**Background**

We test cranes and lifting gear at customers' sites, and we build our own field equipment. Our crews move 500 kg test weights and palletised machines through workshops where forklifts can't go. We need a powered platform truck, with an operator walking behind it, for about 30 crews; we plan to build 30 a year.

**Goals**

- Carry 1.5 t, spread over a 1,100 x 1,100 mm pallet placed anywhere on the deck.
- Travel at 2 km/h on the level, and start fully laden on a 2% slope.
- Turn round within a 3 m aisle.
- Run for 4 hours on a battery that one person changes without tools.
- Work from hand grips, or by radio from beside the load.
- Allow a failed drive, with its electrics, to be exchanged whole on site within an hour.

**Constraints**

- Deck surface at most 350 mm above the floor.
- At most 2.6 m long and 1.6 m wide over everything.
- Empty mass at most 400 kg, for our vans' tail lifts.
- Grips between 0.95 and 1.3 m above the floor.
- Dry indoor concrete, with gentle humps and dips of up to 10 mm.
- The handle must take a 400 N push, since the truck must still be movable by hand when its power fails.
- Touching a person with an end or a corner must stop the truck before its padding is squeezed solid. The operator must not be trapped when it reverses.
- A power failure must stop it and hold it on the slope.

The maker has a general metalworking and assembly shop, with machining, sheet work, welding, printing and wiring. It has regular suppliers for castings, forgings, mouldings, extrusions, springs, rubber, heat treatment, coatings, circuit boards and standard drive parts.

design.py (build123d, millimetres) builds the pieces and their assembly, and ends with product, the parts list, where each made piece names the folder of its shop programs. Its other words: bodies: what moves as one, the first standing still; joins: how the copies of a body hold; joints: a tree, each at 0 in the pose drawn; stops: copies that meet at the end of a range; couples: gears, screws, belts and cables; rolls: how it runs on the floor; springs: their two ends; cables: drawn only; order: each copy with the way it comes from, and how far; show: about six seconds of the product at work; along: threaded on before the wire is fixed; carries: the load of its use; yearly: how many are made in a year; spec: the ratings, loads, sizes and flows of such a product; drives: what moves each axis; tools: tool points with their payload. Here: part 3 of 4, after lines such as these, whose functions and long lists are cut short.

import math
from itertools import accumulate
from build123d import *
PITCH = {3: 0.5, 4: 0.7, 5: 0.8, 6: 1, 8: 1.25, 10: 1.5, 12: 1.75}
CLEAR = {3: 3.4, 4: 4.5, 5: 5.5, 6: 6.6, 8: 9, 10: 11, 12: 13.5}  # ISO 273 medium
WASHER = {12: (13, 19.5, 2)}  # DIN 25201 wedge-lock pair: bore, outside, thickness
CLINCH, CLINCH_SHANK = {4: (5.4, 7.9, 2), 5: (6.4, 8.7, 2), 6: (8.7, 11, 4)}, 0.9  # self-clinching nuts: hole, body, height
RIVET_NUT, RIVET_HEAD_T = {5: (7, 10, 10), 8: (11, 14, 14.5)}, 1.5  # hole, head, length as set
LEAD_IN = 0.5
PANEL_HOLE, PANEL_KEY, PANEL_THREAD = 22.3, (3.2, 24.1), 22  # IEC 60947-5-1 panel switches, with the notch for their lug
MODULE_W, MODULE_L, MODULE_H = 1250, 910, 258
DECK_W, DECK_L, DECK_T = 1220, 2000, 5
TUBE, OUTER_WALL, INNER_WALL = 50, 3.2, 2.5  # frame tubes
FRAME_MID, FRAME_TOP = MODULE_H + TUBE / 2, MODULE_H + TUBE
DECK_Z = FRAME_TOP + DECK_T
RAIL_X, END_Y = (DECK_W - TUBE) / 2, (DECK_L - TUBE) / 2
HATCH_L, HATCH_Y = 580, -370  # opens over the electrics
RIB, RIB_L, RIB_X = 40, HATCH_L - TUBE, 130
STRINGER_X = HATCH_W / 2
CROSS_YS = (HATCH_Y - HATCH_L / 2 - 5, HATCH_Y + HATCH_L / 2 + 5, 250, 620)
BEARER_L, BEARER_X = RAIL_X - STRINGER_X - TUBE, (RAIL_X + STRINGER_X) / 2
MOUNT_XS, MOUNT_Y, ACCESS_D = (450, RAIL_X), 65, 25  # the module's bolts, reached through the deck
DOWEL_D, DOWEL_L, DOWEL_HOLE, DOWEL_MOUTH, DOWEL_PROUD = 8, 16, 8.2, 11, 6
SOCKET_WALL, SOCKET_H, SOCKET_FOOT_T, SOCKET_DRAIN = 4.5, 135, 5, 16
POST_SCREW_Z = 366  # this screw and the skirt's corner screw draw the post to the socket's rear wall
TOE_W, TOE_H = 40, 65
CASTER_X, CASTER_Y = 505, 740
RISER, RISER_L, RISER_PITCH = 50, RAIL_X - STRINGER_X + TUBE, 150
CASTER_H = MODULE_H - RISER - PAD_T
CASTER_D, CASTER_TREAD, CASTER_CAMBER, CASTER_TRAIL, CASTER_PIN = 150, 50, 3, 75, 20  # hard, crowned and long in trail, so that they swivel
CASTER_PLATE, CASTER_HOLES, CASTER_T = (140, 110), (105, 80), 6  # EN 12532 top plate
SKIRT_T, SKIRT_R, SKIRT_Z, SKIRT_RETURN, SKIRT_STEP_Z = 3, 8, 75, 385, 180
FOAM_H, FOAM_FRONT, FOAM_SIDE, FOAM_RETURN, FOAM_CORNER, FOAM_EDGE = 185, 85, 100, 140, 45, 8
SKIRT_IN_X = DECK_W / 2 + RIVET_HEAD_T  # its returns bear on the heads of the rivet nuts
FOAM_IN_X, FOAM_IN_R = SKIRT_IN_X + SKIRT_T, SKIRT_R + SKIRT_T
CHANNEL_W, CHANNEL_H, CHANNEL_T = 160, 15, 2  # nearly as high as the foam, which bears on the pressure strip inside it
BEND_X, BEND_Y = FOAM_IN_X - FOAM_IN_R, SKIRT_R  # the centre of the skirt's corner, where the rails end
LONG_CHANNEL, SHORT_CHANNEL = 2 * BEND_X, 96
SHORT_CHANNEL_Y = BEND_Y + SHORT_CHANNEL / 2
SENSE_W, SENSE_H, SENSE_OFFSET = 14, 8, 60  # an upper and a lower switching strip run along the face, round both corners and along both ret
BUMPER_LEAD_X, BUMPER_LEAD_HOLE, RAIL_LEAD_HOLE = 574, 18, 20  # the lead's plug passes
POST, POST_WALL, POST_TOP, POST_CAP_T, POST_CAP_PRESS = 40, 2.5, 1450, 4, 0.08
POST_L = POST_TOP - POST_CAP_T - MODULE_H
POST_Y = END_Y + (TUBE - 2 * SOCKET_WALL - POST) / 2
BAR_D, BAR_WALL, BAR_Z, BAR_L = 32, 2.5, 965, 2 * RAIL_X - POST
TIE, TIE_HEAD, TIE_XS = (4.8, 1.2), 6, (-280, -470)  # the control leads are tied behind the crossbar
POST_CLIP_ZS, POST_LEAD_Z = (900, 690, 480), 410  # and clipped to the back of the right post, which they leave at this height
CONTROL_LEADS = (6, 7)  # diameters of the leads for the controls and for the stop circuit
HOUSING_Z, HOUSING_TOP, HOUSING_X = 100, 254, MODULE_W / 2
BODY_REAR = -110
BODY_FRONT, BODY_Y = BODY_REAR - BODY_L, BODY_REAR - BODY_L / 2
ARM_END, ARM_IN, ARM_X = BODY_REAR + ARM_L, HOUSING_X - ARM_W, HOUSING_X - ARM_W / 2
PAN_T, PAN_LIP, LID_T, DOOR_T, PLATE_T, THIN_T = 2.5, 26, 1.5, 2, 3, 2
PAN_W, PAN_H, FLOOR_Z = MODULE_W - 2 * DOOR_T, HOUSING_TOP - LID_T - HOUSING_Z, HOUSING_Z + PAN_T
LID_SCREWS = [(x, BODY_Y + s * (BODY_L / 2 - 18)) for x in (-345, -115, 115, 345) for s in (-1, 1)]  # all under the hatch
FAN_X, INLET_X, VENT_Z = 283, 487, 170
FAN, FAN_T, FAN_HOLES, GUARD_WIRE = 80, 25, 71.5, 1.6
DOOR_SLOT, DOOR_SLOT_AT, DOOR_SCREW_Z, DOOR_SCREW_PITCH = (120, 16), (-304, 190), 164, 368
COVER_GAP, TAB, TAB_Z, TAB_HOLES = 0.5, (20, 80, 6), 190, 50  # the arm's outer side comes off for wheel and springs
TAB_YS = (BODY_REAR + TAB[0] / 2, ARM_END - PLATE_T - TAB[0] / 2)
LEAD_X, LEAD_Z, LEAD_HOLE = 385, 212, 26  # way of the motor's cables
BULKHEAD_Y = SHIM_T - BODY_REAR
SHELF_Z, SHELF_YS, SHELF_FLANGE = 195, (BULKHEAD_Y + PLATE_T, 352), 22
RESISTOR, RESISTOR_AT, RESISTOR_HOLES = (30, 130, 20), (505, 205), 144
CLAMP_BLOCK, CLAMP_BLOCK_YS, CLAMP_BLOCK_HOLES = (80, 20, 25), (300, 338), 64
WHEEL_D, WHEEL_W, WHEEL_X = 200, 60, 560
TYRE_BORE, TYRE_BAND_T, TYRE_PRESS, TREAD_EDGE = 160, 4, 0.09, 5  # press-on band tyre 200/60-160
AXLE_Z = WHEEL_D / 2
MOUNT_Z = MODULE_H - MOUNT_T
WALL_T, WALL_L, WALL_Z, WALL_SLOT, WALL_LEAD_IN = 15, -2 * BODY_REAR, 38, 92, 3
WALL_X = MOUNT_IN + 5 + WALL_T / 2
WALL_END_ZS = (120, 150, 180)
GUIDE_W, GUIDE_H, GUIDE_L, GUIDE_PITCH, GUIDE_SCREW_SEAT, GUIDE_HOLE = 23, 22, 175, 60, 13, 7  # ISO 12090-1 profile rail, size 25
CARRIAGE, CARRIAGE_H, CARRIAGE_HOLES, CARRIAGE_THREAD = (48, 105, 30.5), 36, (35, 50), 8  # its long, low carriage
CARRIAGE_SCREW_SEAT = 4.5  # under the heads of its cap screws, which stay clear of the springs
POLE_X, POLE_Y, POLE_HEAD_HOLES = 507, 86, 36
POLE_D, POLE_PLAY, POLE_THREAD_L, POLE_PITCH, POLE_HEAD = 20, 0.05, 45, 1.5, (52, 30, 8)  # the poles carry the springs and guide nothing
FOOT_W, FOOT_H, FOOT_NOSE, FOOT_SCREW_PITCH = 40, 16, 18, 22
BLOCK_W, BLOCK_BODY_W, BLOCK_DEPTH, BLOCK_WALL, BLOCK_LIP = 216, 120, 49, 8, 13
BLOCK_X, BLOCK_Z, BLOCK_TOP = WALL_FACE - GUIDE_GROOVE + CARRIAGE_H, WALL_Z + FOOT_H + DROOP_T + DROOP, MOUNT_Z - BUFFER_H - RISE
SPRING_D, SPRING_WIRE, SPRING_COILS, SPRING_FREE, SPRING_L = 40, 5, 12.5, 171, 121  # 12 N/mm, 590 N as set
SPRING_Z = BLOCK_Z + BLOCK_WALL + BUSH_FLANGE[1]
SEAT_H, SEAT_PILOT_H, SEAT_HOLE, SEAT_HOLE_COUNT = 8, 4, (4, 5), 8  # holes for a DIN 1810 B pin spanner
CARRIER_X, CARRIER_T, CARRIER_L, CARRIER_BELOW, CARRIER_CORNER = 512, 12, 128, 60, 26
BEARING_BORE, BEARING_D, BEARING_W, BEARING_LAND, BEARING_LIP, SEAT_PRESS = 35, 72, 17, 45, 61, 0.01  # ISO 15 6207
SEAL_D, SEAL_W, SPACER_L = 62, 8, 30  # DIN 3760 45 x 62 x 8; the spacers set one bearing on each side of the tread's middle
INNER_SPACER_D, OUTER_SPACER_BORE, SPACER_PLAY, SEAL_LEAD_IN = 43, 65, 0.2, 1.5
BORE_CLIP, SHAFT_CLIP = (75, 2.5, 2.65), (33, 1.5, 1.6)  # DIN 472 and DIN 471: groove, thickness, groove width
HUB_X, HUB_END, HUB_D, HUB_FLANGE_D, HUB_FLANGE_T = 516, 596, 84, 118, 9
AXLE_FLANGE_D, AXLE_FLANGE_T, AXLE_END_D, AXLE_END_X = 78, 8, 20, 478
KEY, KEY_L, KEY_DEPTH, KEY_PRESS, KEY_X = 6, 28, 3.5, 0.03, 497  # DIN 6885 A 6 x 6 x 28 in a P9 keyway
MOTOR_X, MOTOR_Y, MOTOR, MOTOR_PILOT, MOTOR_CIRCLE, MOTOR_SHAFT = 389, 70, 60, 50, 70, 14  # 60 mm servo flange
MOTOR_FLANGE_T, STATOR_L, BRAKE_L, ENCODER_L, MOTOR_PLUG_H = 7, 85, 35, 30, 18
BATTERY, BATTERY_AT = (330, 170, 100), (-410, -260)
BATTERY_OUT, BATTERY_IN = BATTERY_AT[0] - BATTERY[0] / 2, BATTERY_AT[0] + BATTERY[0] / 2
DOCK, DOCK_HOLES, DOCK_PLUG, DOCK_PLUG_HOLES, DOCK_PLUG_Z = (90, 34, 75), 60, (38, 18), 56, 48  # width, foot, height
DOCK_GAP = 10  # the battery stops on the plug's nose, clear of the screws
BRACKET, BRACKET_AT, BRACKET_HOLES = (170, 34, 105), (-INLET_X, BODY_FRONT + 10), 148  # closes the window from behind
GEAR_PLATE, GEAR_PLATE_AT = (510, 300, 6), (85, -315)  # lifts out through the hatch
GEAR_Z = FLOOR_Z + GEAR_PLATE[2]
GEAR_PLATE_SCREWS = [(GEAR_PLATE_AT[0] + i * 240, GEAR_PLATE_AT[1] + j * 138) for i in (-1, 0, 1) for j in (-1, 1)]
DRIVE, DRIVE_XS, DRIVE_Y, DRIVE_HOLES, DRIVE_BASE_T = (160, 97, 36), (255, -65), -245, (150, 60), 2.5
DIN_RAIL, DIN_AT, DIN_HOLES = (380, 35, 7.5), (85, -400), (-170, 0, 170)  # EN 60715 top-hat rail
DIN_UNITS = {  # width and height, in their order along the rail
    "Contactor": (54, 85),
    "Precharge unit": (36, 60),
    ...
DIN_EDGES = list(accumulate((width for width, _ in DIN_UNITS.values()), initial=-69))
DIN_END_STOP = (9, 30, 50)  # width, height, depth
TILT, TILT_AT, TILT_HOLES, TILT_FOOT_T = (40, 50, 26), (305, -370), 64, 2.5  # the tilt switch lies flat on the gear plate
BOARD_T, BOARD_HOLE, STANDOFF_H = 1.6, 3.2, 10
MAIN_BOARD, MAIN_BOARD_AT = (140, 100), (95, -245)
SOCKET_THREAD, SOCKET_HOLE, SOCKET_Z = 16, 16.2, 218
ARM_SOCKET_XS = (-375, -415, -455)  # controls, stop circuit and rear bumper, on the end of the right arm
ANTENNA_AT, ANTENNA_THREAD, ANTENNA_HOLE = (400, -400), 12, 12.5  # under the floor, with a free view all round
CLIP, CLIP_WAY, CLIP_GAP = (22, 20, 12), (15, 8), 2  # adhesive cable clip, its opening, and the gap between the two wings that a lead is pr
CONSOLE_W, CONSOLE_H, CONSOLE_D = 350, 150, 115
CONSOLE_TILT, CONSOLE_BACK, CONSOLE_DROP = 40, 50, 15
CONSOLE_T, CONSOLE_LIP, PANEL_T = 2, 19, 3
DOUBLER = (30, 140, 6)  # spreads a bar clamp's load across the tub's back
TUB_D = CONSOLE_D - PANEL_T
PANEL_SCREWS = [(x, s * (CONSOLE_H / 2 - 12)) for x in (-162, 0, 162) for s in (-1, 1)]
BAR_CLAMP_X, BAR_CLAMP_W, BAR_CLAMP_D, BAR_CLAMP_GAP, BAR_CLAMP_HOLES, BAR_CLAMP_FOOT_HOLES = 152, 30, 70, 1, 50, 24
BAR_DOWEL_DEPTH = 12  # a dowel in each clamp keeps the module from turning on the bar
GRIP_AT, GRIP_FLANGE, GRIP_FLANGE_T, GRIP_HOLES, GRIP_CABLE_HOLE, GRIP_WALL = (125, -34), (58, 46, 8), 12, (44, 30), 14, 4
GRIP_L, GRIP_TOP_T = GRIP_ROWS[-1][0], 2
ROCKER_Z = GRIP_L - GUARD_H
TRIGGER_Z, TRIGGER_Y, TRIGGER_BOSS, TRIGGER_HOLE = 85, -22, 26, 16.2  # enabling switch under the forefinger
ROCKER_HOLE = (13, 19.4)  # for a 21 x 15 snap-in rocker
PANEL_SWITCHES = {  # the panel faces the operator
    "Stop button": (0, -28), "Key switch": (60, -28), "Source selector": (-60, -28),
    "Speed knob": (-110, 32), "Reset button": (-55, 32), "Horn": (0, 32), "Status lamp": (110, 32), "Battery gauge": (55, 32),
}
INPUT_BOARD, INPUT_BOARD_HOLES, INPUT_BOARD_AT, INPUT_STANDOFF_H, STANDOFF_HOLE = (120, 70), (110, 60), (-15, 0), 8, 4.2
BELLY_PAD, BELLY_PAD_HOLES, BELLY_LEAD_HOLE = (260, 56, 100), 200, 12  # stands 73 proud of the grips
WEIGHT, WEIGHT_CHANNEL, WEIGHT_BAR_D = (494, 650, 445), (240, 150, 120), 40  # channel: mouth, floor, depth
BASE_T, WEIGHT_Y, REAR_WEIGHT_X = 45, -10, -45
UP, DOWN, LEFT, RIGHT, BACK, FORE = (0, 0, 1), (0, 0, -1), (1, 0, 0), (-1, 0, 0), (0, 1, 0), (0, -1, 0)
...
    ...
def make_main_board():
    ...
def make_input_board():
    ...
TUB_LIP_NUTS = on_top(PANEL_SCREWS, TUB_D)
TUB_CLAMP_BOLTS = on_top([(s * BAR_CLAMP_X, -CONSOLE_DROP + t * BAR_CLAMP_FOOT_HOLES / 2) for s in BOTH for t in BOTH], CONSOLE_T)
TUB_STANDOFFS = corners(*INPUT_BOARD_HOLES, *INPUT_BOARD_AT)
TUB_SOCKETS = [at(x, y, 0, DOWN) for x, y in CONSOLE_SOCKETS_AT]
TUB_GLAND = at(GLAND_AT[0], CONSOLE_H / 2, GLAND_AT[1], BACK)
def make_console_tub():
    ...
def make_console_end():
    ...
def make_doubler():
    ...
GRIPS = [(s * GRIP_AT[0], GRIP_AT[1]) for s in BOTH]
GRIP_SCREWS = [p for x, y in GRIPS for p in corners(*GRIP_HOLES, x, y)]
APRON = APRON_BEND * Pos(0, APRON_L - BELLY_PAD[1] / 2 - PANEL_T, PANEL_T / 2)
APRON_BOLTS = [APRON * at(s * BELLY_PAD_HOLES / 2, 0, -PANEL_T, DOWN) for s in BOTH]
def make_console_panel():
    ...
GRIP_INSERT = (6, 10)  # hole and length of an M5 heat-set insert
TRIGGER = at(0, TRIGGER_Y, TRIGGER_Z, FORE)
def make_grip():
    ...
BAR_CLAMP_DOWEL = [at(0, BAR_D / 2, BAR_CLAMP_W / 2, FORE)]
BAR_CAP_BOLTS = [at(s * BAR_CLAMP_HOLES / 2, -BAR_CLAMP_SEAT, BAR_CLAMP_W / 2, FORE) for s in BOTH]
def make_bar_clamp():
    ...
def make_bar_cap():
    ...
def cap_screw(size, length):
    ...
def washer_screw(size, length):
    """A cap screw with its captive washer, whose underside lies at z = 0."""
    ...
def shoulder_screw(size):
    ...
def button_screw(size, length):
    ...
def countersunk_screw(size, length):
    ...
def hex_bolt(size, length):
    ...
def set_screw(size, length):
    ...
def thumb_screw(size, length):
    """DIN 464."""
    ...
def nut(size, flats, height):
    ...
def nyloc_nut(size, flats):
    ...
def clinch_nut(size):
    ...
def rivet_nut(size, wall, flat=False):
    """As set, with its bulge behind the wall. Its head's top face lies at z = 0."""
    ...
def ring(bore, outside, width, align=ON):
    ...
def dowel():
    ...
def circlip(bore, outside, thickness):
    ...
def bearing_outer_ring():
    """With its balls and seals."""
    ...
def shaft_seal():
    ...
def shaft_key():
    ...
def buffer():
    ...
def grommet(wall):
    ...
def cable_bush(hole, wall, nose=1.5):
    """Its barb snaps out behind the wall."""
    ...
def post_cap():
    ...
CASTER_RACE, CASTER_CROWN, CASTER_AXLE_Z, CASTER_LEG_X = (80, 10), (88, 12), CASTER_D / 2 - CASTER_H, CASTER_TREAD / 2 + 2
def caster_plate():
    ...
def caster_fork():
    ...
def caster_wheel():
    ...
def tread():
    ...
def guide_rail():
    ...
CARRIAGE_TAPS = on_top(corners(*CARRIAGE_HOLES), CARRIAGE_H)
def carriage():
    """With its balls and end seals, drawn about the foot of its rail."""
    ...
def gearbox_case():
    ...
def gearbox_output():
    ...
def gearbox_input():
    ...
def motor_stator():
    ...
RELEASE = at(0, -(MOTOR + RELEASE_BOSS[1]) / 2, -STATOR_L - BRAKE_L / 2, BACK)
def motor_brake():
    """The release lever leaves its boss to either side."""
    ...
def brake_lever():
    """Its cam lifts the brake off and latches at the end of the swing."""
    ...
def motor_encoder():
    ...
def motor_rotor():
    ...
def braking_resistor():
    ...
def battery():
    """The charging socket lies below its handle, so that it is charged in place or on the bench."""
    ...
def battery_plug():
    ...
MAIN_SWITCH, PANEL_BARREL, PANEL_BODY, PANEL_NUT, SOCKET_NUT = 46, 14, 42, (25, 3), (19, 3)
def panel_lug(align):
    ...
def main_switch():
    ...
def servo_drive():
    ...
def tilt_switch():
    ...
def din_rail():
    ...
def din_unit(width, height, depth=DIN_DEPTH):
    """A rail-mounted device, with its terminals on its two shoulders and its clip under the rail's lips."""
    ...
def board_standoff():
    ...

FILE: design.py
def fan():
    with BuildPart() as body:
        with BuildSketch():
            RectangleRounded(FAN, FAN, 4)
            Circle(FAN / 2 - 2, mode=Mode.SUBTRACT)
            with Locations(*corners(FAN_HOLES, FAN_HOLES)):
                Circle(CLEAR[4] / 2, mode=Mode.SUBTRACT)
        extrude(amount=FAN_T)
        with Locations((0, 0, FAN_T)):
            Cylinder(FAN / 5, FAN_T - 3, align=UNDER)
            with PolarLocations(0, 2):
                Box(FAN - 2, 4, 2, rotation=(0, 0, 45), align=UNDER)
            with PolarLocations(0, 2):
                Box(FAN - 2, 4, 2, rotation=(0, 0, -45), align=UNDER)
        with Locations((0, 0, FAN_T / 2)), PolarLocations(0.31 * FAN, 7):
            Box(FAN / 4 + 2, FAN / 4, 1.2, rotation=(35, 0, 0))
    return body.part


def fan_guard():
    with BuildPart() as guard:
        with BuildSketch():
            for r in range(FAN // 2 - 2, 5, -7):
                Circle(r)
                Circle(r - GUARD_WIRE, mode=Mode.SUBTRACT)
            for angle in (45, -45):
                Rectangle(FAN_HOLES * math.sqrt(2), 2 * GUARD_WIRE, rotation=angle)
            with Locations(*corners(FAN_HOLES, FAN_HOLES)):
                Circle(CLEAR[4] / 2 + GUARD_WIRE)
                Circle(CLEAR[4] / 2, mode=Mode.SUBTRACT)
        extrude(amount=GUARD_WIRE)
    return guard.part


SOCKET_FLANGE_T, SOCKET_BODY, SOCKET_NOSE, PLUG_D, PLUG_L = 3, 14, 10, 15, 44


def panel_socket():
    """IEC 61076-2-101 M12, keyed."""
    with BuildPart() as socket:
        extrude(hexagon(SOCKET_NUT[0]), SOCKET_FLANGE_T)
        Cylinder(SOCKET_THREAD / 2, SOCKET_BODY, align=UNDER)
        Cylinder(6, SOCKET_FLANGE_T + SOCKET_NOSE, align=ON)
    return socket.part


def cable_plug():
    with BuildPart() as plug:
        revolve(half_section([(6, 0), (PLUG_D / 2, 0), (PLUG_D / 2, 13), (7, 13), (7, 32), (5, PLUG_L), (0, PLUG_L), (0, SOCKET_NOSE), (6, SOCKET_NOSE)]))
    return plug.part


ANTENNA, ANTENNA_STUD = (50, 15), 14


def antenna():
    with BuildPart() as puck:
        Cylinder(ANTENNA[0] / 2, ANTENNA[1], align=ON)
        fillet(puck.edges().group_by(Axis.Z)[-1], ANTENNA[1] / 2)
        Cylinder(ANTENNA_THREAD / 2, ANTENNA_STUD, align=UNDER)
    return puck.part


GLAND_H, GLAND_THREAD = 25, 8


def cable_gland():
    with BuildPart() as gland:
        revolve(half_section([(4, -GLAND_THREAD), (8, -GLAND_THREAD), (8, 0), (7.6, 0), (7.6, 5.5), (10.6, 5.5), (10.6, 19), (7.6, GLAND_H), (4, GLAND_H)]))
        with BuildSketch():
            RegularPolygon(SOCKET_NUT[0] / 2, 6, major_radius=False)
            Circle(4, mode=Mode.SUBTRACT)
        extrude(amount=3.5)
    return gland.part


def cable_clip():
    with BuildPart() as clip:
        Box(*CLIP, align=ON)
        with Locations((0, 0, CLIP[2] / 2)):
            Box(CLIP_WAY[0], CLIP[1], CLIP_WAY[1], mode=Mode.SUBTRACT)
            Box(CLIP_GAP, CLIP[1], CLIP[2], align=ON, mode=Mode.SUBTRACT)
    return clip.part


TIED_LEADS = [((BAR_D + d) / 2, s * (d + LEAD_IN) / 2) for d, s in zip(CONTROL_LEADS, BOTH)]  # behind and above the crossbar's axis


def cable_tie():
    """Drawn tight round the crossbar and both leads."""
    with BuildPart() as tie:
        with BuildSketch(Plane.YZ):
            for room, mode in ((TIE[1], Mode.ADD), (0, Mode.SUBTRACT)):
                with BuildSketch(mode=mode):
                    Circle(BAR_D / 2 + room)
                    with Locations((TIED_LEADS[1][0], 0)):
                        RectangleRounded(CONTROL_LEADS[1] + 2 * room, CLIP_WAY[0] + 2 * room, CONTROL_LEADS[0] / 2 + room)
            with Locations((0, -BAR_D / 2 - TIE[1] / 2)):
                Rectangle(TIE_HEAD, TIE_HEAD, align=(Align.CENTER, Align.MAX))
        extrude(amount=TIE[0] / 2, both=True)
    return tie.part


def switching_strip():
    """It lies in the rails, and its moulded corners stand on the skirt's bends."""
    x, y, end = FOAM_IN_X + CHANNEL_T, -SKIRT_T - CHANNEL_T, BEND_Y + SHORT_CHANNEL
    with BuildPart() as strip:
        with BuildLine():
            FilletPolyline((x, end), (x, y), (-x, y), (-x, end), radius=FOAM_IN_R + CHANNEL_T)
        with BuildSketch(Plane((x, end, 0), x_dir=LEFT, z_dir=FORE)) as section:
            Rectangle(SENSE_H, SENSE_W, align=(Align.MIN, Align.CENTER))
            fillet(section.vertices().group_by(Axis.X)[-1], SENSE_H / 2)
        sweep()
        for s, turn in zip(BOTH, (-90, 180)):
            with Locations(Pos(s * BEND_X, BEND_Y) * Rot(0, 0, turn)):
                add(strip_foot())
    return strip.part


def strip_foot():
    with BuildPart() as foot:
        with BuildSketch(Plane.XZ):
            with Locations((FOAM_IN_R, 0)):
                Rectangle(CHANNEL_T, SENSE_W, align=(Align.MIN, Align.CENTER))
        revolve(revolution_arc=90)
    return foot.part


BELLY_THREAD, BELLY_TAIL = 8, 10
BELLY_TAPS = [at(s * BELLY_PAD_HOLES / 2, 0, 0, DOWN) for s in BOTH]


def belly_pad():
    with BuildPart() as pad:
        Box(*BELLY_PAD, align=ON)
        fillet(pad.edges().group_by(Axis.Z)[-1] + pad.edges().filter_by(Axis.Z), BELLY_PAD[1] / 3)
        Cone(BELLY_LEAD_HOLE / 3, BELLY_LEAD_HOLE / 2 - 1, BELLY_TAIL, align=UNDER)
        with Locations(*BELLY_TAPS):
            through(5, BELLY_THREAD)
    return pad.part


PANEL_HEADS = {  # the outline above the bezel
    "Stop button": [(11, 3), (11, 16), (20, 18), (20, 25), (14, 30), (0, 31)],
    "Key switch": [(10, 3), (10, 10), (0, 10)],
    "Source selector": [(11, 3), (11, 8), (0, 8)],
    "Speed knob": [(13, 3), (11, 20), (0, 20)],
    "Reset button": [(9, 3), (9, 6), (0, 7)],
    "Status lamp": [(11, 3), (10, 10), (0, 13)],
    "Battery gauge": [(12, 3), (12, 5), (0, 5)],
    "Horn": [(13, 3), (13, 9), (0, 9)],
    "Fuse holder": [(10, 3), (10, 24), (0, 25)],
    "Control fuse": [(10, 3), (10, 24), (0, 25)],
}
PANEL_TABS = {"Key switch": (2.5, 20, 34), "Source selector": (6, 24, 22)}


def panel_switch(name):
    barrel = PANEL_THREAD / 2
    with BuildPart() as switch:
        revolve(half_section([(0, -PANEL_BODY), (barrel - 1, -PANEL_BODY), (barrel - 1, -PANEL_BARREL), (barrel, -PANEL_BARREL), (barrel, 0), (14, 0), (14, 3), *PANEL_HEADS[name]]))
        panel_lug(Align.MAX)
        if name in PANEL_TABS:
            Box(*PANEL_TABS[name], align=ON)
    return switch.part


ROCKER_DEPTH = 17


def rocker_switch():
    barb = ROCKER_HOLE[1] / 2 + 0.5
    with BuildPart() as rocker:
        Box(19, 12.7, 11, align=UNDER)
        Box(7.8, 4.8, ROCKER_DEPTH, align=UNDER)
        with BuildSketch(Plane.XZ):
            Polygon((-barb, -GRIP_TOP_T), (-9.5, -8), (9.5, -8), (barb, -GRIP_TOP_T), align=None)
        extrude(amount=3, both=True)
        Box(21, 15, 2, align=ON)
        with BuildSketch(Plane.XZ):
            Polygon((-8.3, 2), (8.3, 2), (8.3, 5), (0, 3.5), (-8.3, 5), align=None)
        extrude(amount=5, both=True)
    return rocker.part


TRIGGER_DEPTH = 15


def enabling_switch():
    barrel, barb = TRIGGER_HOLE / 2 - 0.1, TRIGGER_HOLE / 2 + 0.5
    with BuildPart() as switch:
        revolve(half_section([(0, -TRIGGER_DEPTH), (barrel - 1, -TRIGGER_DEPTH), (barrel - 1, -8), (barb, -GRIP_TOP_T), (barrel, -GRIP_TOP_T), (barrel, 0),
                              (10, 0), (10, 2), (8, 2), (7, 7), (0, 8)]))
    return switch.part


def cargo_weight():
    (w, d, h), (mouth, floor, depth) = WEIGHT, WEIGHT_CHANNEL
    with BuildPart() as weight:
        Box(w, d, h, align=ON)
        with BuildSketch(Plane.YZ):
            Polygon((-mouth / 2, h), (-floor / 2, h - depth), (floor / 2, h - depth), (mouth / 2, h), align=None)
        extrude(amount=w, both=True, mode=Mode.SUBTRACT)
        chamfer(weight.edges().filter_by(Axis.Z), 6)
        with Locations(at(0, 0, h - WEIGHT_BAR_D, BACK)):
            Cylinder(WEIGHT_BAR_D / 2, mouth)
    return weight.part


REAR_WEIGHT_Y = WEIGHT_Y + (WEIGHT[1] + WEIGHT[0]) / 2 + 5


def timber_base():
    with BuildPart() as base:
        with Locations((0, WEIGHT_Y, 0)):
            Box(2 * WEIGHT[0] + 14, WEIGHT[1] + 10, BASE_T, align=ON)
        with Locations((REAR_WEIGHT_X, REAR_WEIGHT_Y - 10, 0)):
            Box(WEIGHT[1] - 40, WEIGHT[0] - 20, BASE_T, align=ON)
    return base.part


# ================================================================ places
TURNS = (Location(), Rot(0, 0, 180))
SIDES = TURNS  # the wheel unit on the left (+x), then the one on the right
ENDS = [turn * Pos(0, -DECK_L / 2, SKIRT_Z) for turn in TURNS]  # front, rear
LENGTHWISE = Rot(0, 0, 90)
CASTERS = corners(2 * CASTER_X, 2 * CASTER_Y)
CASTER_TOPS = [Pos(x, y, CASTER_H) for x, y in CASTERS]
SIDE_RAILS = [side * Pos(RAIL_X, 0, FRAME_MID) * LENGTHWISE for side in SIDES]
STRINGERS = [Pos(s * STRINGER_X, 0, FRAME_MID) * LENGTHWISE for s in BOTH]
END_MEMBERS = [turn * Pos(0, -END_Y, FRAME_MID) for turn in TURNS]
CORNER_TUBES = [Pos(s * RAIL_X, -END_Y, MODULE_H) for s in BOTH]
POST_SCREWS = [at(s * RAIL_X, DECK_L / 2, POST_SCREW_Z, BACK) for s in BOTH]

POSTS = [Pos(s * RAIL_X, POST_Y, MODULE_H) for s in BOTH]
HATCH = Pos(0, HATCH_Y, FRAME_TOP)
BUMPER_RAILS = [end * at(0, -SKIRT_T, FOAM_H / 2, FORE) for end in ENDS]
RETURN_RAILS = [end * at(s * FOAM_IN_X, SHORT_CHANNEL_Y, FOAM_H / 2, (s, 0, 0)) for end in ENDS for s in BOTH]
CORNER_PRESSERS = [end * Pos(s * BEND_X, BEND_Y, FOAM_H / 2) * turn for end in ENDS for s, turn in zip(BOTH, (Location(), Rot(0, 180, 0)))]
COVERS = [at(s * (HOUSING_X - PLATE_T), BODY_REAR, HOUSING_Z, (s, 0, 0), (0, s, 0)) for s in BOTH]
TABS = [at(s * (HOUSING_X - PLATE_T - TAB[2]), y, TAB_Z, (s, 0, 0)) for s in BOTH for y in TAB_YS]
FANS = [at(s * FAN_X, BODY_FRONT + PAN_T, VENT_Z, BACK) for s in BOTH]
DOOR_SCREWS = [at(s * HOUSING_X, BODY_Y + t * DOOR_SCREW_PITCH / 2, DOOR_SCREW_Z, (s, 0, 0)) for s in BOTH for t in BOTH]
DOORS = [at(x, BODY_Y, HOUSING_Z, LEFT) for x in (HOUSING_X - DOOR_T, -HOUSING_X)]
MOUNTS = [side * Pos(MOUNT_X, 0, MOUNT_Z) for side in SIDES]
WALLS = [side * at(WALL_X - WALL_T / 2, 0, WALL_Z, LEFT) for side in SIDES]
POLES = [side * Pos(POLE_X, s * POLE_Y, 0) for side in SIDES for s in BOTH]
SET_SCREWS = [side * at(POLE_X, s * (POLE_Y + (POLE_D - POLE_PLAY) / 2 + 10), WALL_Z + FOOT_H / 2, (0, s, 0)) for side in SIDES for s in BOTH]
BLOCKS = [side * at(BLOCK_X, 0, AXLE_Z, LEFT) for side in SIDES]
CARRIERS = [side * at(CARRIER_X, 0, AXLE_Z, LEFT) for side in SIDES]
HUBS = [side * at(HUB_X, 0, AXLE_Z, LEFT) for side in SIDES]
WHEELS = [side * at(WHEEL_X - WHEEL_W / 2, 0, AXLE_Z, LEFT) for side in SIDES]
BEARINGS = [hub * Pos(0, 0, BEARING_Z + k * (BEARING_W + SPACER_L)) for hub in HUBS for k in (0, 1)]
MOTORS = [at(s * MOTOR_X, MOTOR_Y, AXLE_Z, FORE) for s in BOTH]
RELEASES = [motor * RELEASE * turn for motor, turn in zip(MOTORS, TURNS)]
SHELVES = [Pos(s * ARM_X, 0, SHELF_Z) for s in BOTH]
DOCK_PLACE = Pos(BATTERY_IN + DOCK_GAP, BATTERY_AT[1], FLOOR_Z)
DOCK_PLUG_PLACE = DOCK_PLACE * at(THIN_T, 0, DOCK_PLUG_Z, LEFT)
BRACKET_PLACE = Pos(*BRACKET_AT, FLOOR_Z) * LENGTHWISE
MAIN_SWITCH_PLACE = BRACKET_PLACE * BRACKET_FACES["Main switch"] * Pos(0, 0, -THIN_T)
FUSES = {name: BRACKET_PLACE * BRACKET_FACES[name] for name in ("Fuse holder", "Control fuse")}
BAR = Pos(0, POST_Y, BAR_Z) * BAR_TILT
TUB = BAR * Pos(0, CONSOLE_DROP, CONSOLE_BACK)
PANEL = TUB * Pos(0, 0, CONSOLE_D)
BAR_CLAMPS = [BAR * at(s * BAR_CLAMP_X - BAR_CLAMP_W / 2, 0, 0, LEFT) for s in BOTH]
GLAND, PAD_PLACE = TUB * TUB_GLAND, PANEL * Pos(0, 0, -PANEL_T) * APRON
ARM_SOCKETS = [at(x, ARM_END, SOCKET_Z, BACK) for x in ARM_SOCKET_XS]
CONTROL_SOCKETS, STOP_SOCKETS = ([arm, TUB * tub] for arm, tub in zip(ARM_SOCKETS, TUB_SOCKETS))  # on the drive module, then on the control module
TUB_FITTINGS = [CONTROL_SOCKETS[1], STOP_SOCKETS[1], GLAND]
BUMPER_SOCKETS = [PAN * PAN_SOCKET, ARM_SOCKETS[2]]  # front, rear
SKIRT_CLIP_Y, SKIRT_CLIP_Z, LEAD_CLIP_YS, LEAD_CLIP_Z = 700, 232, (120, 350), 192
LEAD_CLIPS = [at(SKIRT_IN_X, y, LEAD_CLIP_Z - SKIRT_Z, RIGHT, UP) for y in LEAD_CLIP_YS]
POST_CLIPS = [at(-RAIL_X, POST_Y + POST / 2, z, BACK) for z in POST_CLIP_ZS]
CLIP_PLACES = [*[end * clip for end in ENDS for clip in LEAD_CLIPS], at(-FOAM_IN_X, SKIRT_CLIP_Y, SKIRT_CLIP_Z, RIGHT, UP), *POST_CLIPS]
FLIP = Rot(180, 0, 0)


def din_place(name):
    return Pos(DIN_EDGES[list(DIN_UNITS).index(name)] + DIN_UNITS[name][0] / 2, DIN_AT[1], GEAR_Z)


def panel_place(name):
    return PANEL * Pos(*PANEL_SWITCHES[name], 0)


def placed(piece, *levels):
    """A copy of the piece at every place; with several lists, each later one lies within each place of the one before."""
    places = [Location()]
    for level in levels:
        places = [outer * inner for outer in places for inner in level]
    return [place * piece for place in places]


def lifted(z):
    return [Pos(0, 0, z)]


def behind(places, wall):
    """The same places on the far face of a wall."""
    return [place * Pos(0, 0, -wall) * FLIP for place in places]


if __name__ == "__main__":
    assembly = Compound(children=[
        *placed(make_side_rail(), SIDE_RAILS),  # Side rail
        *placed(make_end_member(), END_MEMBERS),  # End member
        *placed(make_stringer(), STRINGERS),  # Stringer
        *placed(make_cross_member(), [Pos(0, y, FRAME_MID) for y in CROSS_YS]),  # Cross member
        *placed(make_bearer(), SIDES, [Pos(BEARER_X, s * MOUNT_Y, FRAME_MID) for s in BOTH]),  # Bearer
        *placed(make_corner_tube(), CORNER_TUBES),  # Corner tube
        *placed(make_post_socket(), [Pos(s * RAIL_X, END_Y, MODULE_H) * TURNS[1] for s in BOTH]),  # Post socket
        *placed(make_socket_foot(), [Pos(s * RAIL_X, END_Y, MODULE_H - SOCKET_FOOT_T) for s in BOTH]),  # Socket foot
        *placed(make_riser(), [Pos(math.copysign(BEARER_X, x), y + s * RISER_PITCH / 2, MODULE_H - RISER / 2) for x, y in CASTERS for s in BOTH]),  # Riser
        *placed(make_caster_pad(), CASTER_TOPS),  # Caster pad
        Pos(0, 0, FRAME_TOP) * make_deck(),  # Deck-1
        Pos(0, END_Y, DECK_Z + TOE_H / 2) * make_toe_rail(),  # Toe rail-1
        *placed(rivet_nut(8, OUTER_WALL), END_MEMBERS, END_NUTS),  # End nut
        *placed(rivet_nut(8, SOCKET_WALL), CORNER_TUBES, CORNER_NUTS),  # Corner nut
        *placed(rivet_nut(8, OUTER_WALL, flat=True), SIDE_RAILS, RAIL_NUTS, lifted(RIVET_HEAD_T)),  # Side nut
        *placed(rivet_nut(5, INNER_WALL), [HATCH], HATCH_SINKS, lifted(-DECK_T)),  # Hatch nut
        HATCH * make_hatch(),  # Hatch-1
        *placed(make_hatch_rib(), [HATCH * Pos(s * RIB_X, 0, -RIB / 2) * LENGTHWISE for s in BOTH]),  # Hatch rib
        *placed(countersunk_screw(5, 16), [HATCH], HATCH_SINKS),  # Hatch screw
        *placed(caster_plate(), CASTER_TOPS),  # Caster plate
        *placed(caster_fork(), CASTER_TOPS),  # Caster fork
        *placed(caster_wheel(), CASTER_TOPS, [at(0, CASTER_TRAIL, CASTER_AXLE_Z, LEFT)]),  # Caster wheel
        *placed(ring(*WASHER[12]), CASTER_TOPS, [at(x, y, -CASTER_T, DOWN) for x, y in corners(*CASTER_HOLES)]),  # Caster washer
        *placed(hex_bolt(12, 20), CASTER_TOPS, [at(x, y, -CASTER_T - WASHER[12][2], DOWN) for x, y in corners(*CASTER_HOLES)]),  # Caster bolt
        *placed(make_skirt(), ENDS),  # Skirt
        *placed(button_screw(8, 20), ENDS, SKIRT_SCREWS),  # Skirt screw
        *placed(button_screw(8, 25), ENDS, CORNER_SCREWS),  # Corner screw
        *placed(make_bumper_foam(), ENDS),  # Bumper foam
        *placed(make_bumper_rail(), BUMPER_RAILS),  # Bumper rail
        *placed(make_return_rail(), RETURN_RAILS),  # Return rail
        *placed(clinch_nut(6), BUMPER_RAILS, behind(LONG_CHANNEL_NUTS, CHANNEL_T)),  # Rail nut
        *placed(clinch_nut(6), RETURN_RAILS, behind(SHORT_CHANNEL_NUTS, CHANNEL_T)),  # Return nut
        *placed(switching_strip(), ENDS, [Pos(0, 0, FOAM_H / 2 + s * SENSE_OFFSET) for s in BOTH]),  # Switching strip
        *placed(make_pressure_strip(), BUMPER_RAILS, [Pos(0, 0, CHANNEL_H) * FLIP]),  # Pressure strip
        *placed(make_corner_presser(), CORNER_PRESSERS),  # Corner presser
        *placed(button_screw(6, 10), ENDS, CHANNEL_SCREWS),  # Bumper screw
        *placed(cable_bush(BUMPER_LEAD_HOLE, SKIRT_T), ENDS, SKIRT_LEAD),  # Skirt bush
        *placed(make_post(), POSTS),  # Post
        Pos(0, POST_Y, BAR_Z) * make_crossbar(),  # Crossbar-1
        *placed(post_cap(), POSTS, lifted(POST_L)),  # Post cap
        *placed(rivet_nut(8, POST_WALL), POSTS, POST_NUTS),  # Post nut
        *placed(button_screw(8, 20), POST_SCREWS),  # Post screw
        PAN * make_pan(),  # Pan-1
        *placed(make_end_frame(), [at(x, BODY_Y, FLOOR_Z, LEFT) for x in (PAN_W / 2 - PLATE_T, -PAN_W / 2)]),  # End frame
        *placed(make_arm_side(), [at(x, BODY_REAR, HOUSING_Z, LEFT) for x in (ARM_IN, -ARM_IN - PLATE_T)]),  # Arm side
        at(ARM_X, ARM_END, HOUSING_Z, FORE) * make_arm_end(),  # Arm end-1
        at(-ARM_X, ARM_END, HOUSING_Z, FORE) * make_socket_plate(),  # Socket plate-1
        *placed(make_bulkhead(), [at(ARM_X, BULKHEAD_Y + PLATE_T, HOUSING_Z, FORE), at(-ARM_X, BULKHEAD_Y, HOUSING_Z, BACK, RIGHT)]),  # Bulkhead
        *placed(make_shelf(), SHELVES, lifted(-THIN_T)),  # Shelf
        *placed(make_arm_top(), [Pos(ARM_X, 0, HOUSING_TOP - PLATE_T), at(-ARM_X, 0, HOUSING_TOP, DOWN, RIGHT)]),  # Arm top
        *placed(make_cover_tab(), TABS),  # Cover tab
        COVERS[0] * make_left_cover(),  # Left cover-1
        COVERS[1] * make_right_cover(),  # Right cover-1
        *placed(countersunk_screw(4, 10), TABS, TAB_TAPS, lifted(PLATE_T)),  # Cover screw
        *placed(clinch_nut(5), [PAN], PAN_FLOOR_NUTS),  # Floor nut
        *placed(clinch_nut(5), [PAN], behind(PAN_LIP_NUTS, PAN_T)),  # Lid nut
        *placed(clinch_nut(6), behind(DOOR_SCREWS, DOOR_T + PLATE_T)),  # Door nut
        *placed(clinch_nut(4), behind(on_top([(s * (ARM_X + x), y) for s in BOTH for x, y in RESISTOR_SCREWS + CLAMP_BLOCK_SCREWS], SHELF_Z), THIN_T)),  # Shelf nut
        PAN * Pos(0, 0, PAN_H) * make_lid(),  # Lid-1
        *placed(button_screw(5, 8), on_top(LID_SCREWS, HOUSING_TOP)),  # Lid screw
        *placed(make_door(), DOORS),  # Door
        *placed(shoulder_screw(6), DOOR_SCREWS, lifted(CLINCH_SHANK - DOOR_T - PLATE_T)),  # Door screw
        *placed(make_mounting_plate(), MOUNTS),  # Mounting plate
        *placed(dowel(), [mount * hole for mount, hole in zip(MOUNTS, MOUNT_DOWELS)], lifted(DOWEL_PROUD - DOWEL_L)),  # Dowel
        *placed(washer_screw(10, 16), on_top(MOUNT_BOLTS, MODULE_H + OUTER_WALL)),  # Module bolt
        *placed(make_guide_wall(), WALLS),  # Guide wall
        *placed(countersunk_screw(6, 25), MOUNTS, MOUNT_WALL_SINKS),  # Wall screw
        *placed(cap_screw(6, 16), [at(s * WALL_X, BODY_REAR - PAN_T, z, FORE) for s in BOTH for z in WALL_END_ZS]),  # Pan screw
        *placed(make_wall_shim(), [at(s * WALL_X, BULKHEAD_Y, WALL_END_ZS[1], FORE) for s in BOTH]),  # Wall shim
        *placed(cap_screw(6, 16), [at(s * WALL_X, BULKHEAD_Y + PLATE_T, z, BACK) for s in BOTH for z in WALL_END_ZS]),  # Bulkhead screw
        *placed(guide_rail(), WALLS, WALL_GUIDES),  # Guide rail
        *placed(cap_screw(6, 25), WALLS, WALL_GUIDE_TAPS, lifted(GUIDE_SCREW_SEAT)),  # Guide screw
        *placed(make_guide_pole(), POLES, lifted(WALL_Z)),  # Guide pole
        *placed(make_pole_head(), POLES, lifted(MOUNT_Z - POLE_HEAD[2])),  # Pole head
        *placed(countersunk_screw(6, 20), MOUNTS, MOUNT_POLE_SINKS),  # Pole screw
        *placed(make_spring_seat(), POLES, lifted(SPRING_Z + SPRING_L)),  # Spring seat
        *placed(make_lock_ring(), POLES, lifted(SPRING_Z + SPRING_L + SEAT_H)),  # Lock ring
        *placed(make_spring(), POLES, lifted(SPRING_Z)),  # Spring
        *placed(make_pole_foot(), POLES, lifted(WALL_Z)),  # Pole foot
        *placed(cap_screw(8, 30), WALLS, WALL_FOOT_BOLTS),  # Foot screw
        *placed(set_screw(6, 10), SET_SCREWS),  # Set screw
        *placed(make_droop_washer(), POLES, lifted(WALL_Z + FOOT_H)),  # Droop washer
        *placed(make_carrier(), CARRIERS),  # Carrier
        *placed(make_slide_block(), BLOCKS),  # Slide block
        *placed(carriage(), BLOCKS, on_top(BLOCK_CARRIAGES, -CARRIAGE_H)),  # Ball carriage
        *placed(cap_screw(6, 12), BLOCKS, BLOCK_CARRIAGE_BOLTS, lifted(CARRIAGE_SCREW_SEAT - BLOCK_WALL)),  # Carriage screw
        *placed(buffer(), BLOCKS, BLOCK_BUFFER_TAPS),  # Buffer
        *placed(make_bush(), POLES, lifted(BLOCK_Z + BLOCK_WALL)),  # Bush
        *placed(countersunk_screw(6, 25), CARRIERS, CARRIER_BLOCK_SINKS),  # Block screw
        *placed(gearbox_case(), [carrier * turn for carrier, turn in zip(CARRIERS, TURNS)]),  # Gearbox case
        *placed(gearbox_output(), CARRIERS),  # Gearbox output
        *placed(gearbox_input(), MOTORS),  # Gearbox input
        *placed(countersunk_screw(6, 25), CARRIERS, CARRIER_GEAR_SINKS),  # Gearbox screw
        *placed(motor_stator(), MOTORS),  # Motor stator
        *placed(motor_rotor(), MOTORS),  # Motor rotor
        *placed(motor_brake(), MOTORS),  # Motor brake
        *placed(brake_lever(), RELEASES),  # Brake lever
        *placed(motor_encoder(), MOTORS),  # Motor encoder
        *placed(cap_screw(5, 16), MOTORS, [at(x, y, -MOTOR_FLANGE_T, DOWN) for x, y in circle_of(MOTOR_CIRCLE, 4, 45)]),  # Motor screw
        *placed(make_hub(), HUBS),  # Hub
        *placed(cap_screw(8, 20), HUBS, HUB_BOLTS),  # Hub screw
        *placed(bearing_outer_ring(), BEARINGS),  # Bearing outer ring
        *placed(ring(BEARING_BORE, BEARING_LAND, BEARING_W), BEARINGS),  # Bearing inner ring
        *placed(make_outer_spacer(), HUBS, lifted(BEARING_Z + BEARING_W)),  # Outer spacer
        *placed(make_inner_spacer(), HUBS, lifted(BEARING_Z + BEARING_W)),  # Inner spacer
        *placed(circlip(OUTER_SPACER_BORE, *BORE_CLIP[:2]), HUBS, lifted(BEARING_Z)),  # Bore circlip
        *placed(circlip(SHAFT_CLIP[0], INNER_SPACER_D - 2, SHAFT_CLIP[1]), HUBS, lifted(BEARING_Z)),  # Shaft circlip
        *placed(shaft_seal(), HUBS, lifted(HUB_L - SEAL_W)),  # Shaft seal
        *placed(make_axle(), HUBS),  # Axle
        *placed(shaft_key(), HUBS, [Pos(AXLE_END_D / 2 - KEY_DEPTH, 0, KEY_Z)]),  # Key
        *placed(make_wheel_core(), WHEELS),  # Wheel core
        *placed(ring(TYRE_BORE, TYRE_BORE + 2 * TYRE_BAND_T, WHEEL_W), WHEELS),  # Tyre band
        *placed(tread(), WHEELS),  # Tread
        *placed(button_screw(8, 16), WHEELS, CORE_BOLTS),  # Wheel screw
        *placed(braking_resistor(), [Pos(s * RESISTOR_AT[0], RESISTOR_AT[1], SHELF_Z) for s in BOTH]),  # Braking resistor
        *placed(button_screw(4, 6), on_top([(s * (ARM_X + x), y) for s in BOTH for x, y in RESISTOR_SCREWS], SHELF_Z + THIN_T)),  # Resistor screw
        *placed(make_cable_clamp(), [shelf * Pos(0, y, 0) * turn for shelf, turn in zip(SHELVES, TURNS) for y in CLAMP_BLOCK_YS]),  # Cable clamp
        *placed(cap_screw(4, 30), SHELVES, on_top(CLAMP_BLOCK_SCREWS, CLAMP_BLOCK[2])),  # Cable clamp screw
        *placed(grommet(PAN_T), [at(s * LEAD_X, BODY_REAR, LEAD_Z, BACK) for s in BOTH]),  # Pan grommet
        *placed(grommet(PLATE_T), [at(s * LEAD_X, BULKHEAD_Y, LEAD_Z, FORE) for s in BOTH]),  # Bulkhead grommet
        Pos(*BATTERY_AT, FLOOR_Z) * battery(),  # Battery-1
        Pos(*BATTERY_AT, FLOOR_Z) * make_battery_tunnel(),  # Battery tunnel-1
        DOCK_PLACE * make_battery_dock(),  # Battery dock-1
        DOCK_PLUG_PLACE * battery_plug(),  # Battery plug-1
        *placed(button_screw(4, 8), [DOCK_PLACE], DOCK_BOLTS),  # Plug screw
        Pos(BATTERY_OUT, BATTERY_AT[1], FLOOR_Z) * TURNS[1] * make_battery_latch(),  # Battery latch-1
        Pos(*LATCH_SCREW, FLOOR_Z + THIN_T) * thumb_screw(5, 8),  # Thumb screw-1
        BRACKET_PLACE * make_switch_bracket(),  # Switch bracket-1
        MAIN_SWITCH_PLACE * main_switch(),  # Main switch-1
        FUSES["Fuse holder"] * panel_switch("Fuse holder"),  # Fuse holder-1
        FUSES["Control fuse"] * panel_switch("Control fuse"),  # Control fuse-1
        *placed(button_screw(5, 8), on_top(TUNNEL_SCREWS + DOCK_SCREWS + BRACKET_SCREWS, FLOOR_Z + THIN_T)),  # Floor screw
        Pos(*GEAR_PLATE_AT, FLOOR_Z) * make_gear_plate(),  # Gear plate-1
        *placed(button_screw(5, 12), on_top(GEAR_PLATE_SCREWS, GEAR_Z)),  # Gear plate screw
        *placed(servo_drive(), [Pos(x, DRIVE_Y, GEAR_Z) for x in DRIVE_XS]),  # Servo drive
        *placed(cap_screw(4, 8), on_top(DRIVE_SCREWS, GEAR_Z + DRIVE_BASE_T)),  # Drive screw
        Pos(*TILT_AT, GEAR_Z) * tilt_switch(),  # Tilt switch-1
        *placed(cap_screw(4, 8), on_top(TILT_SCREWS, GEAR_Z + TILT_FOOT_T)),  # Tilt screw
        Pos(*DIN_AT, GEAR_Z) * din_rail(),  # DIN rail-1
        *placed(button_screw(4, 6), on_top(DIN_SCREWS, GEAR_Z + 1)),  # Rail screw
        din_place("Contactor") * din_unit(*DIN_UNITS["Contactor"]),  # Contactor-1
        din_place("Precharge unit") * din_unit(*DIN_UNITS["Precharge unit"]),  # Precharge unit-1
        din_place("Distribution block") * din_unit(*DIN_UNITS["Distribution block"]),  # Distribution block-1
        din_place("Converter") * din_unit(*DIN_UNITS["Converter"]),  # Converter-1
        din_place("Safety relay") * din_unit(*DIN_UNITS["Safety relay"]),  # Safety relay-1
        din_place("Radio receiver") * din_unit(*DIN_UNITS["Radio receiver"]),  # Radio receiver-1
        *placed(din_unit(*DIN_END_STOP), on_top([(x + s * DIN_END_STOP[0] / 2, DIN_AT[1]) for x, s in ((DIN_EDGES[0], -1), (DIN_EDGES[-1], 1))], GEAR_Z)),  # End stop

        *placed(board_standoff(), on_top(STANDOFFS, GEAR_Z)),  # Board standoff
        Pos(*MAIN_BOARD_AT, GEAR_Z + STANDOFF_H) * make_main_board(),  # Main board-1
        *placed(cap_screw(3, 6), on_top(STANDOFFS, GEAR_Z + STANDOFF_H + BOARD_T)),  # Board screw
        *placed(fan(), FANS),  # Fan
        *placed(fan_guard(), FANS, lifted(FAN_T)),  # Fan guard
        *placed(button_screw(4, 35), [PAN], FAN_SCREWS),  # Fan screw
        *placed(nyloc_nut(4, 7), [PAN], behind(FAN_SCREWS, PAN_T + FAN_T + GUARD_WIRE)),  # Fan nut
        *placed(panel_socket(), CONTROL_SOCKETS),  # Control socket
        *placed(panel_socket(), STOP_SOCKETS),  # Panel socket
        *placed(panel_socket(), BUMPER_SOCKETS),  # Bumper socket
        *placed(cable_plug(), CONTROL_SOCKETS, lifted(SOCKET_FLANGE_T)),  # Control plug
        *placed(cable_plug(), STOP_SOCKETS, lifted(SOCKET_FLANGE_T)),  # Cable plug
        *placed(cable_plug(), BUMPER_SOCKETS, lifted(SOCKET_FLANGE_T)),  # Bumper plug
        *placed(nut(SOCKET_THREAD, *SOCKET_NUT), behind(ARM_SOCKETS, PLATE_T) + behind(BUMPER_SOCKETS[:1], PAN_T) + behind(TUB_FITTINGS, CONSOLE_T)),  # Socket nut
        PAN * PAN_ANTENNA * antenna(),  # Antenna-1
        PAN * PAN_ANTENNA * Pos(0, 0, -PAN_T) * FLIP * nut(ANTENNA_THREAD, 18, 6),  # Antenna nut-1
        TUB * make_console_tub(),  # Console tub-1
        *placed(make_console_end(), [TUB * at(x, 0, CONSOLE_T, LEFT) for x in (CONSOLE_W / 2 - CONSOLE_T, -CONSOLE_W / 2)]),  # Console end
        *placed(make_doubler(), [TUB * Pos(s * BAR_CLAMP_X, 0, CONSOLE_T) for s in BOTH]),  # Doubler
        *placed(clinch_nut(4), [TUB], behind(TUB_LIP_NUTS, CONSOLE_T)),  # Tub nut
        TUB * Pos(0, 0, TUB_D) * make_console_panel(),  # Console panel-1
        *placed(button_screw(4, 8), [PANEL], on_top(PANEL_SCREWS, 0)),  # Panel screw
        *placed(make_bar_clamp(), BAR_CLAMPS),  # Bar clamp
        *placed(dowel(), BAR_CLAMPS, BAR_CLAMP_DOWEL, lifted(-BAR_DOWEL_DEPTH)),  # Bar dowel
        *placed(make_bar_cap(), BAR_CLAMPS),  # Bar cap
        *placed(cap_screw(6, 25), BAR_CLAMPS, BAR_CAP_BOLTS),  # Bar cap screw
        *placed(cap_screw(6, 20), [TUB], TUB_CLAMP_BOLTS, lifted(DOUBLER[2])),  # Tub screw
        *placed(make_grip(), [PANEL], on_top(GRIPS, 0)),  # Grip
        *placed(ring(5, *GRIP_INSERT, UNDER), [PANEL], [at(x, y, 0, DOWN) for x, y in GRIP_SCREWS]),  # Grip insert
        *placed(cap_screw(5, 12), [PANEL], [at(x, y, -PANEL_T, DOWN) for x, y in GRIP_SCREWS]),  # Grip screw
        *placed(cable_bush(GRIP_CABLE_HOLE, PANEL_T), [PANEL], [at(x, y, -PANEL_T, DOWN) for x, y in GRIPS]),  # Grip bush
        *placed(rocker_switch(), [PANEL], on_top(GRIPS, ROCKER_Z), [LENGTHWISE]),  # Grip switch
        *placed(enabling_switch(), [PANEL], on_top(GRIPS, 0), [TRIGGER]),  # Enabling switch
        PAD_PLACE * belly_pad(),  # Belly pad-1
        *placed(button_screw(5, 8), [PANEL * Pos(0, 0, -PANEL_T)], APRON_BOLTS),  # Pad screw
        panel_place("Stop button") * panel_switch("Stop button"),  # Stop button-1
        panel_place("Key switch") * panel_switch("Key switch"),  # Key switch-1
        panel_place("Source selector") * panel_switch("Source selector"),  # Source selector-1
        panel_place("Speed knob") * panel_switch("Speed knob"),  # Speed knob-1
        panel_place("Reset button") * panel_switch("Reset button"),  # Reset button-1
        panel_place("Status lamp") * panel_switch("Status lamp"),  # Status lamp-1
        panel_place("Battery gauge") * panel_switch("Battery gauge"),  # Battery gauge-1
        panel_place("Horn") * panel_switch("Horn"),  # Horn-1
        *placed(nut(PANEL_THREAD, *PANEL_NUT), behind(map(panel_place, PANEL_SWITCHES), PANEL_T) + behind(FUSES.values(), THIN_T) + [MAIN_SWITCH_PLACE * Pos(0, 0, THIN_T)]),  # Panel nut
        *placed(ring(3, STANDOFF_HOLE, INPUT_STANDOFF_H), [TUB], on_top(TUB_STANDOFFS, 0)),  # Clinch standoff
        TUB * Pos(*INPUT_BOARD_AT, INPUT_STANDOFF_H) * make_input_board(),  # Input board-1
        *placed(cap_screw(3, 6), [TUB], on_top(TUB_STANDOFFS, INPUT_STANDOFF_H + BOARD_T)),  # Input board screw
        GLAND * cable_gland(),  # Cable gland-1
        *placed(cable_clip(), CLIP_PLACES),  # Cable clip
        *placed(cable_tie(), [Pos(x, POST_Y, BAR_Z) for x in TIE_XS]),  # Cable tie
        Pos(0, 0, DECK_Z) * timber_base(),  # Timber base-1
        *placed(cargo_weight(), [*[Pos(s * (WEIGHT[0] / 2 + 2), WEIGHT_Y, 0) for s in BOTH], Pos(REAR_WEIGHT_X, REAR_WEIGHT_Y, 0) * LENGTHWISE], lifted(DECK_Z + BASE_T)),  # Test weight
    ])


# ================================================================ the product
def copies(name, count=1, group=0):
    """The names of the group-th run of count copies."""
    return [f"{name}-{group * count + k + 1}" for k in range(count)]


def made(name, material, finish, **more):
    return {name: {"folder": name.lower().replace(" ", "_"), "material": material, "finish": finish, **more}}


def unit(bought, finish, grams, *threads, **more):
    return {"bought": bought, "finish": finish, "grams": grams, **({"threads": list(threads)} if threads else {}), **more}


def thread(male, d, pitch, start, end, place=Location()):
    return {"male": male, "d": d, "pitch": pitch, "from": point(place, 0, 0, start), "to": point(place, 0, 0, end)}


def point(place, x=0, y=0, z=0):
    return [round(v, 3) for v in (place * Pos(x, y, z)).position]


def way(place, x=0, y=0, z=1):
    return [round(b - a, 3) for a, b in zip(point(place), point(place, x, y, z))]


STEEL, SHEET, ALLOY = "mild steel S235", "steel DC01", "aluminium 6061-T6"
BLACK, HOUSING_BLACK, DARK_GREY, BRIGHT, ZINC = "#17181a paint", "#222326 paint", "#3b3e42 paint", "aluminium", "zinc steel"
CASTER = "heavy swivel caster, 75 trail, crowned 70 Shore D polyurethane wheel 150 x 50, 700 kg"
GEARBOX = "right-angle planetary gearbox 50:1, size 90, hollow keyed output, 120 N m"
SERVO = "brushless servo motor 48 V 400 W 3000 rpm 1.27 N m, with 2500-line encoder and 24 V spring holding brake (1.3 N m, 140 J an emergency stop) with latching, monitored hand release"
TYRE = "press-on band tyre 200/60-160, cast polyurethane 92 Shore A bonded to a steel band with an H7 bore, 1000 kg"
WHEEL_BEARING = "ball bearing 6207-2RS 35x72x17, 15.3 kN static"
PANEL_UNITS = {
    "Stop button": ("emergency stop button 22 mm, 2 NC, 24 V 3 A", "#c8201c plastic"),
    "Key switch": ("key switch 22 mm, gold contacts, 60 V 1 A", "chrome"),
    "Source selector": ("selector switch 22 mm, grips or radio, 1 NO and 1 positively opening NC, gold contacts, 24 V 0.1 A", "black plastic"),
    "Speed knob": ("panel potentiometer 22 mm, 10 kOhm, with knob", "black plastic"),
    "Reset button": ("push button 22 mm, 24 V 3 A", "#2558b8 plastic"),
    "Status lamp": ("pilot lamp 22 mm with green LED, 24 V 0.5 W", "#35a853 plastic"),
    "Battery gauge": ("bar-graph battery gauge 22 mm, 5 V 0.2 W", "black plastic"),
    "Horn": ("panel buzzer 22 mm, 95 dB, 24 V 0.5 W", "black plastic"),
    "Fuse holder": ("touch-safe panel fuse holder 22 mm with 40 A 80 V DC fuse", "black plastic"),
    "Control fuse": ("touch-safe panel fuse holder 22 mm with 4 A 80 V DC fuse", "black plastic"),
}
DIN_NAMES = {
    "Contactor": ("DIN-rail DC contactor 48 V 63 A, with mirror contact, coil 24 V 4 W", 440),
    "Precharge unit": ("DIN-rail precharge relay with 47 ohm resistor, coil 24 V 0.5 W", 130),
    "Distribution block": ("DIN-rail two-pole distribution block 100 A", 160),
    "Converter": ("DIN-rail DC-DC converter 48 V to 24 V 60 W, with remote on/off input", 220),
    "Safety relay": ("DIN-rail configurable safety relay, 24 inputs, 8 test-pulsed 0.5 A outputs with off-delay and coil clamp, CAN, 24 V 4 W", 460),
    "Radio receiver": ("DIN-rail safety radio-control receiver 2.4 GHz, two stop contacts, 0.1 s time-out, 24 V 1 W", 150),  # sold with its transmitter and stop button
}
FASTENERS = {
    "ISO10642 M5x16": ["Hatch screw"], "ISO10642 M6x20": ["Pole screw"], "ISO10642 M6x25": ["Wall screw", "Gearbox screw", "Block screw"],
    "ISO10642 M4x10": ["Cover screw"], "ISO7380 M4x6": ["Resistor screw", "Rail screw"], "ISO7380 M4x8": ["Panel screw", "Plug screw"], "ISO7380 M4x35": ["Fan screw"],
    "ISO7380 M5x8": ["Lid screw", "Floor screw", "Pad screw"], "ISO7380 M5x12": ["Gear plate screw"], "ISO7380 M6x10": ["Bumper screw"],
    "ISO7380 M8x16": ["Wheel screw"], "ISO7380 M8x20": ["Skirt screw", "Post screw"], "ISO7380 M8x25": ["Corner screw"],
    "ISO4762 M3x6": ["Board screw", "Input board screw"], "ISO4762 M4x8": ["Drive screw", "Tilt screw"], "ISO4762 M4x30": ["Cable clamp screw"],
    "ISO4762 M5x12": ["Grip screw"], "ISO4762 M5x16": ["Motor screw"], "ISO4762 M6x12": ["Carriage screw"],
    "ISO4762 M6x16": ["Pan screw", "Bulkhead screw"], "ISO4762 M6x20": ["Tub screw"], "ISO4762 M6x25": ["Bar cap screw", "Guide screw"],
    "ISO4762 M8x20": ["Hub screw"], "ISO4762 M8x30": ["Foot screw"], "ISO4017 M12x20": ["Caster bolt"],
    "ISO4026 M6x10": ["Set screw"], "ISO2338 8x16": ["Dowel", "Bar dowel"], "ISO4035 M12": ["Antenna nut"], "ISO10511 M4": ["Fan nut"],
    "CLINCH M4": ["Shelf nut", "Tub nut"], "CLINCH M5": ["Floor nut", "Lid nut"], "CLINCH M6": ["Door nut", "Rail nut", "Return nut"],
    "INSERT M5x10": ["Grip insert"], "STANDOFF M3x8": ["Clinch standoff"], "GLAND M16": ["Cable gland"],
}
CONNECTORS = (("Control socket", "Control plug", 8), ("Panel socket", "Cable plug", 17), ("Bumper socket", "Bumper plug", 4))  # controls, stop circuit, bumpers: none fits another
RIVET_NUTS = {  # size, head, grams
    "End nut": (8, "countersunk", 6), "Corner nut": (8, "countersunk", 6), "Post nut": (8, "countersunk", 6), "Side nut": (8, "flat", 6), "Hatch nut": (5, "countersunk", 2),
}
PIECES = {
    **made("Side rail", "steel S355", BLACK),
    **{k: v for name in ("End member", "Stringer", "Cross member", "Bearer", "Corner tube", "Post socket", "Socket foot", "Riser", "Caster pad", "Deck", "Toe rail",
                         "Hatch", "Hatch rib", "Skirt", "Post", "Crossbar") for k, v in made(name, STEEL, BLACK).items()},
    **{k: v for name in ("Pan", "End frame", "Arm side", "Arm end", "Socket plate", "Bulkhead", "Shelf", "Arm top", "Cover tab", "Left cover", "Right cover", "Lid", "Door")
       for k, v in made(name, STEEL, HOUSING_BLACK).items()},
    **{k: v for name, steel in (("Console tub", SHEET), ("Console end", SHEET), ("Doubler", STEEL), ("Console panel", STEEL)) for k, v in made(name, steel, DARK_GREY).items()},
    **{k: v for name in ("Battery tunnel", "Battery dock", "Battery latch", "Wall shim") for k, v in made(name, SHEET, ZINC).items()},
    **made("Switch bracket", SHEET, BLACK),
    **{k: v for name in ("Mounting plate", "Guide wall", "Pole foot", "Slide block", "Cable clamp", "Bar clamp", "Bar cap", "Gear plate") for k, v in made(name, ALLOY, BRIGHT).items()},
    **made("Bumper foam", "foam", "#3f4248 paint"),
    **made("Bumper rail", "aluminium 5052-H32", BRIGHT),
    **made("Return rail", "aluminium 5052-H32", BRIGHT),
    **made("Pressure strip", "ABS", "white plastic"),
    **made("Corner presser", "PA12", "white plastic"),
    **made("Guide pole", "steel C45", ZINC, threads=[thread(True, POLE_D, POLE_PITCH, *POLE_THREAD)]),
    **made("Pole head", STEEL, ZINC, threads=[thread(False, POLE_D, POLE_PITCH, 0, POLE_HEAD[2])]),
    **made("Spring seat", "steel C45", "blackened steel", threads=[thread(False, POLE_D, POLE_PITCH, -SEAT_PILOT_H, SEAT_H)]),
    **made("Lock ring", "steel C45", "blackened steel", threads=[thread(False, POLE_D, POLE_PITCH, 0, SEAT_H)]),
    **made("Spring", "spring steel", "#2558b8 paint"),
    **made("Droop washer", "rubber NBR", "black rubber"),
    **made("Bush", "steel C45", "blackened steel"),
    **made("Carrier", STEEL, ZINC),
    **made("Hub", "steel C45", "blackened steel"),
    **made("Axle", "alloy steel 42CrMo4", "nickel"),
    **made("Inner spacer", "steel C45", "steel"),
    **made("Outer spacer", "steel C45", "steel"),
    **made("Wheel core", "cast iron", "#b9bcc2 paint"),
    **made("Grip", "PA12", "black plastic"),
    **made("Main board", "FR4", "green"),
    **made("Input board", "FR4", "green"),
    **{name: {"bought": bought, **({"finish": ZINC} if bought.startswith("ISO7380") else {})} for bought, names in FASTENERS.items() for name in names},
    **{name: unit(f"steel rivet nut M{size}, {head} head", ZINC, grams, thread(False, size, PITCH[size], -RIVET_NUT[size][2] + 1.1 * size, -RIVET_NUT[size][2]), material=STEEL, set=True)
       for name, (size, head, grams) in RIVET_NUTS.items()},
    **{name: unit(bought, finish, 45, thread(True, PANEL_THREAD, 1, 0, -PANEL_BARREL)) for name, (bought, finish) in PANEL_UNITS.items()},
    **{name: unit(bought, "#c9cbcd plastic", grams) for name, (bought, grams) in DIN_NAMES.items()},
    "Caster plate": unit(CASTER, ZINC, 1000),
    "Caster fork": unit(CASTER, ZINC, 1300),
    "Caster wheel": unit(CASTER, "#55585c plastic", 1700),
    "Tread": unit(TYRE, "#2f8f3a plastic", 650),
    "Tyre band": unit(TYRE, "steel", 970, material=STEEL),
    "Guide rail": unit("hardened profile rail of a linear ball guide, size 25 x 175", "steel", 560, material="bearing steel 100Cr6"),
    "Ball carriage": unit("long recirculating-ball carriage of a linear guide, size 25, low, sealed, no preload, 49 kN and 570 N m static", "steel", 570,
                          *[thread(False, 6, PITCH[6], 0, -CARRIAGE_THREAD, place) for place in CARRIAGE_TAPS]),
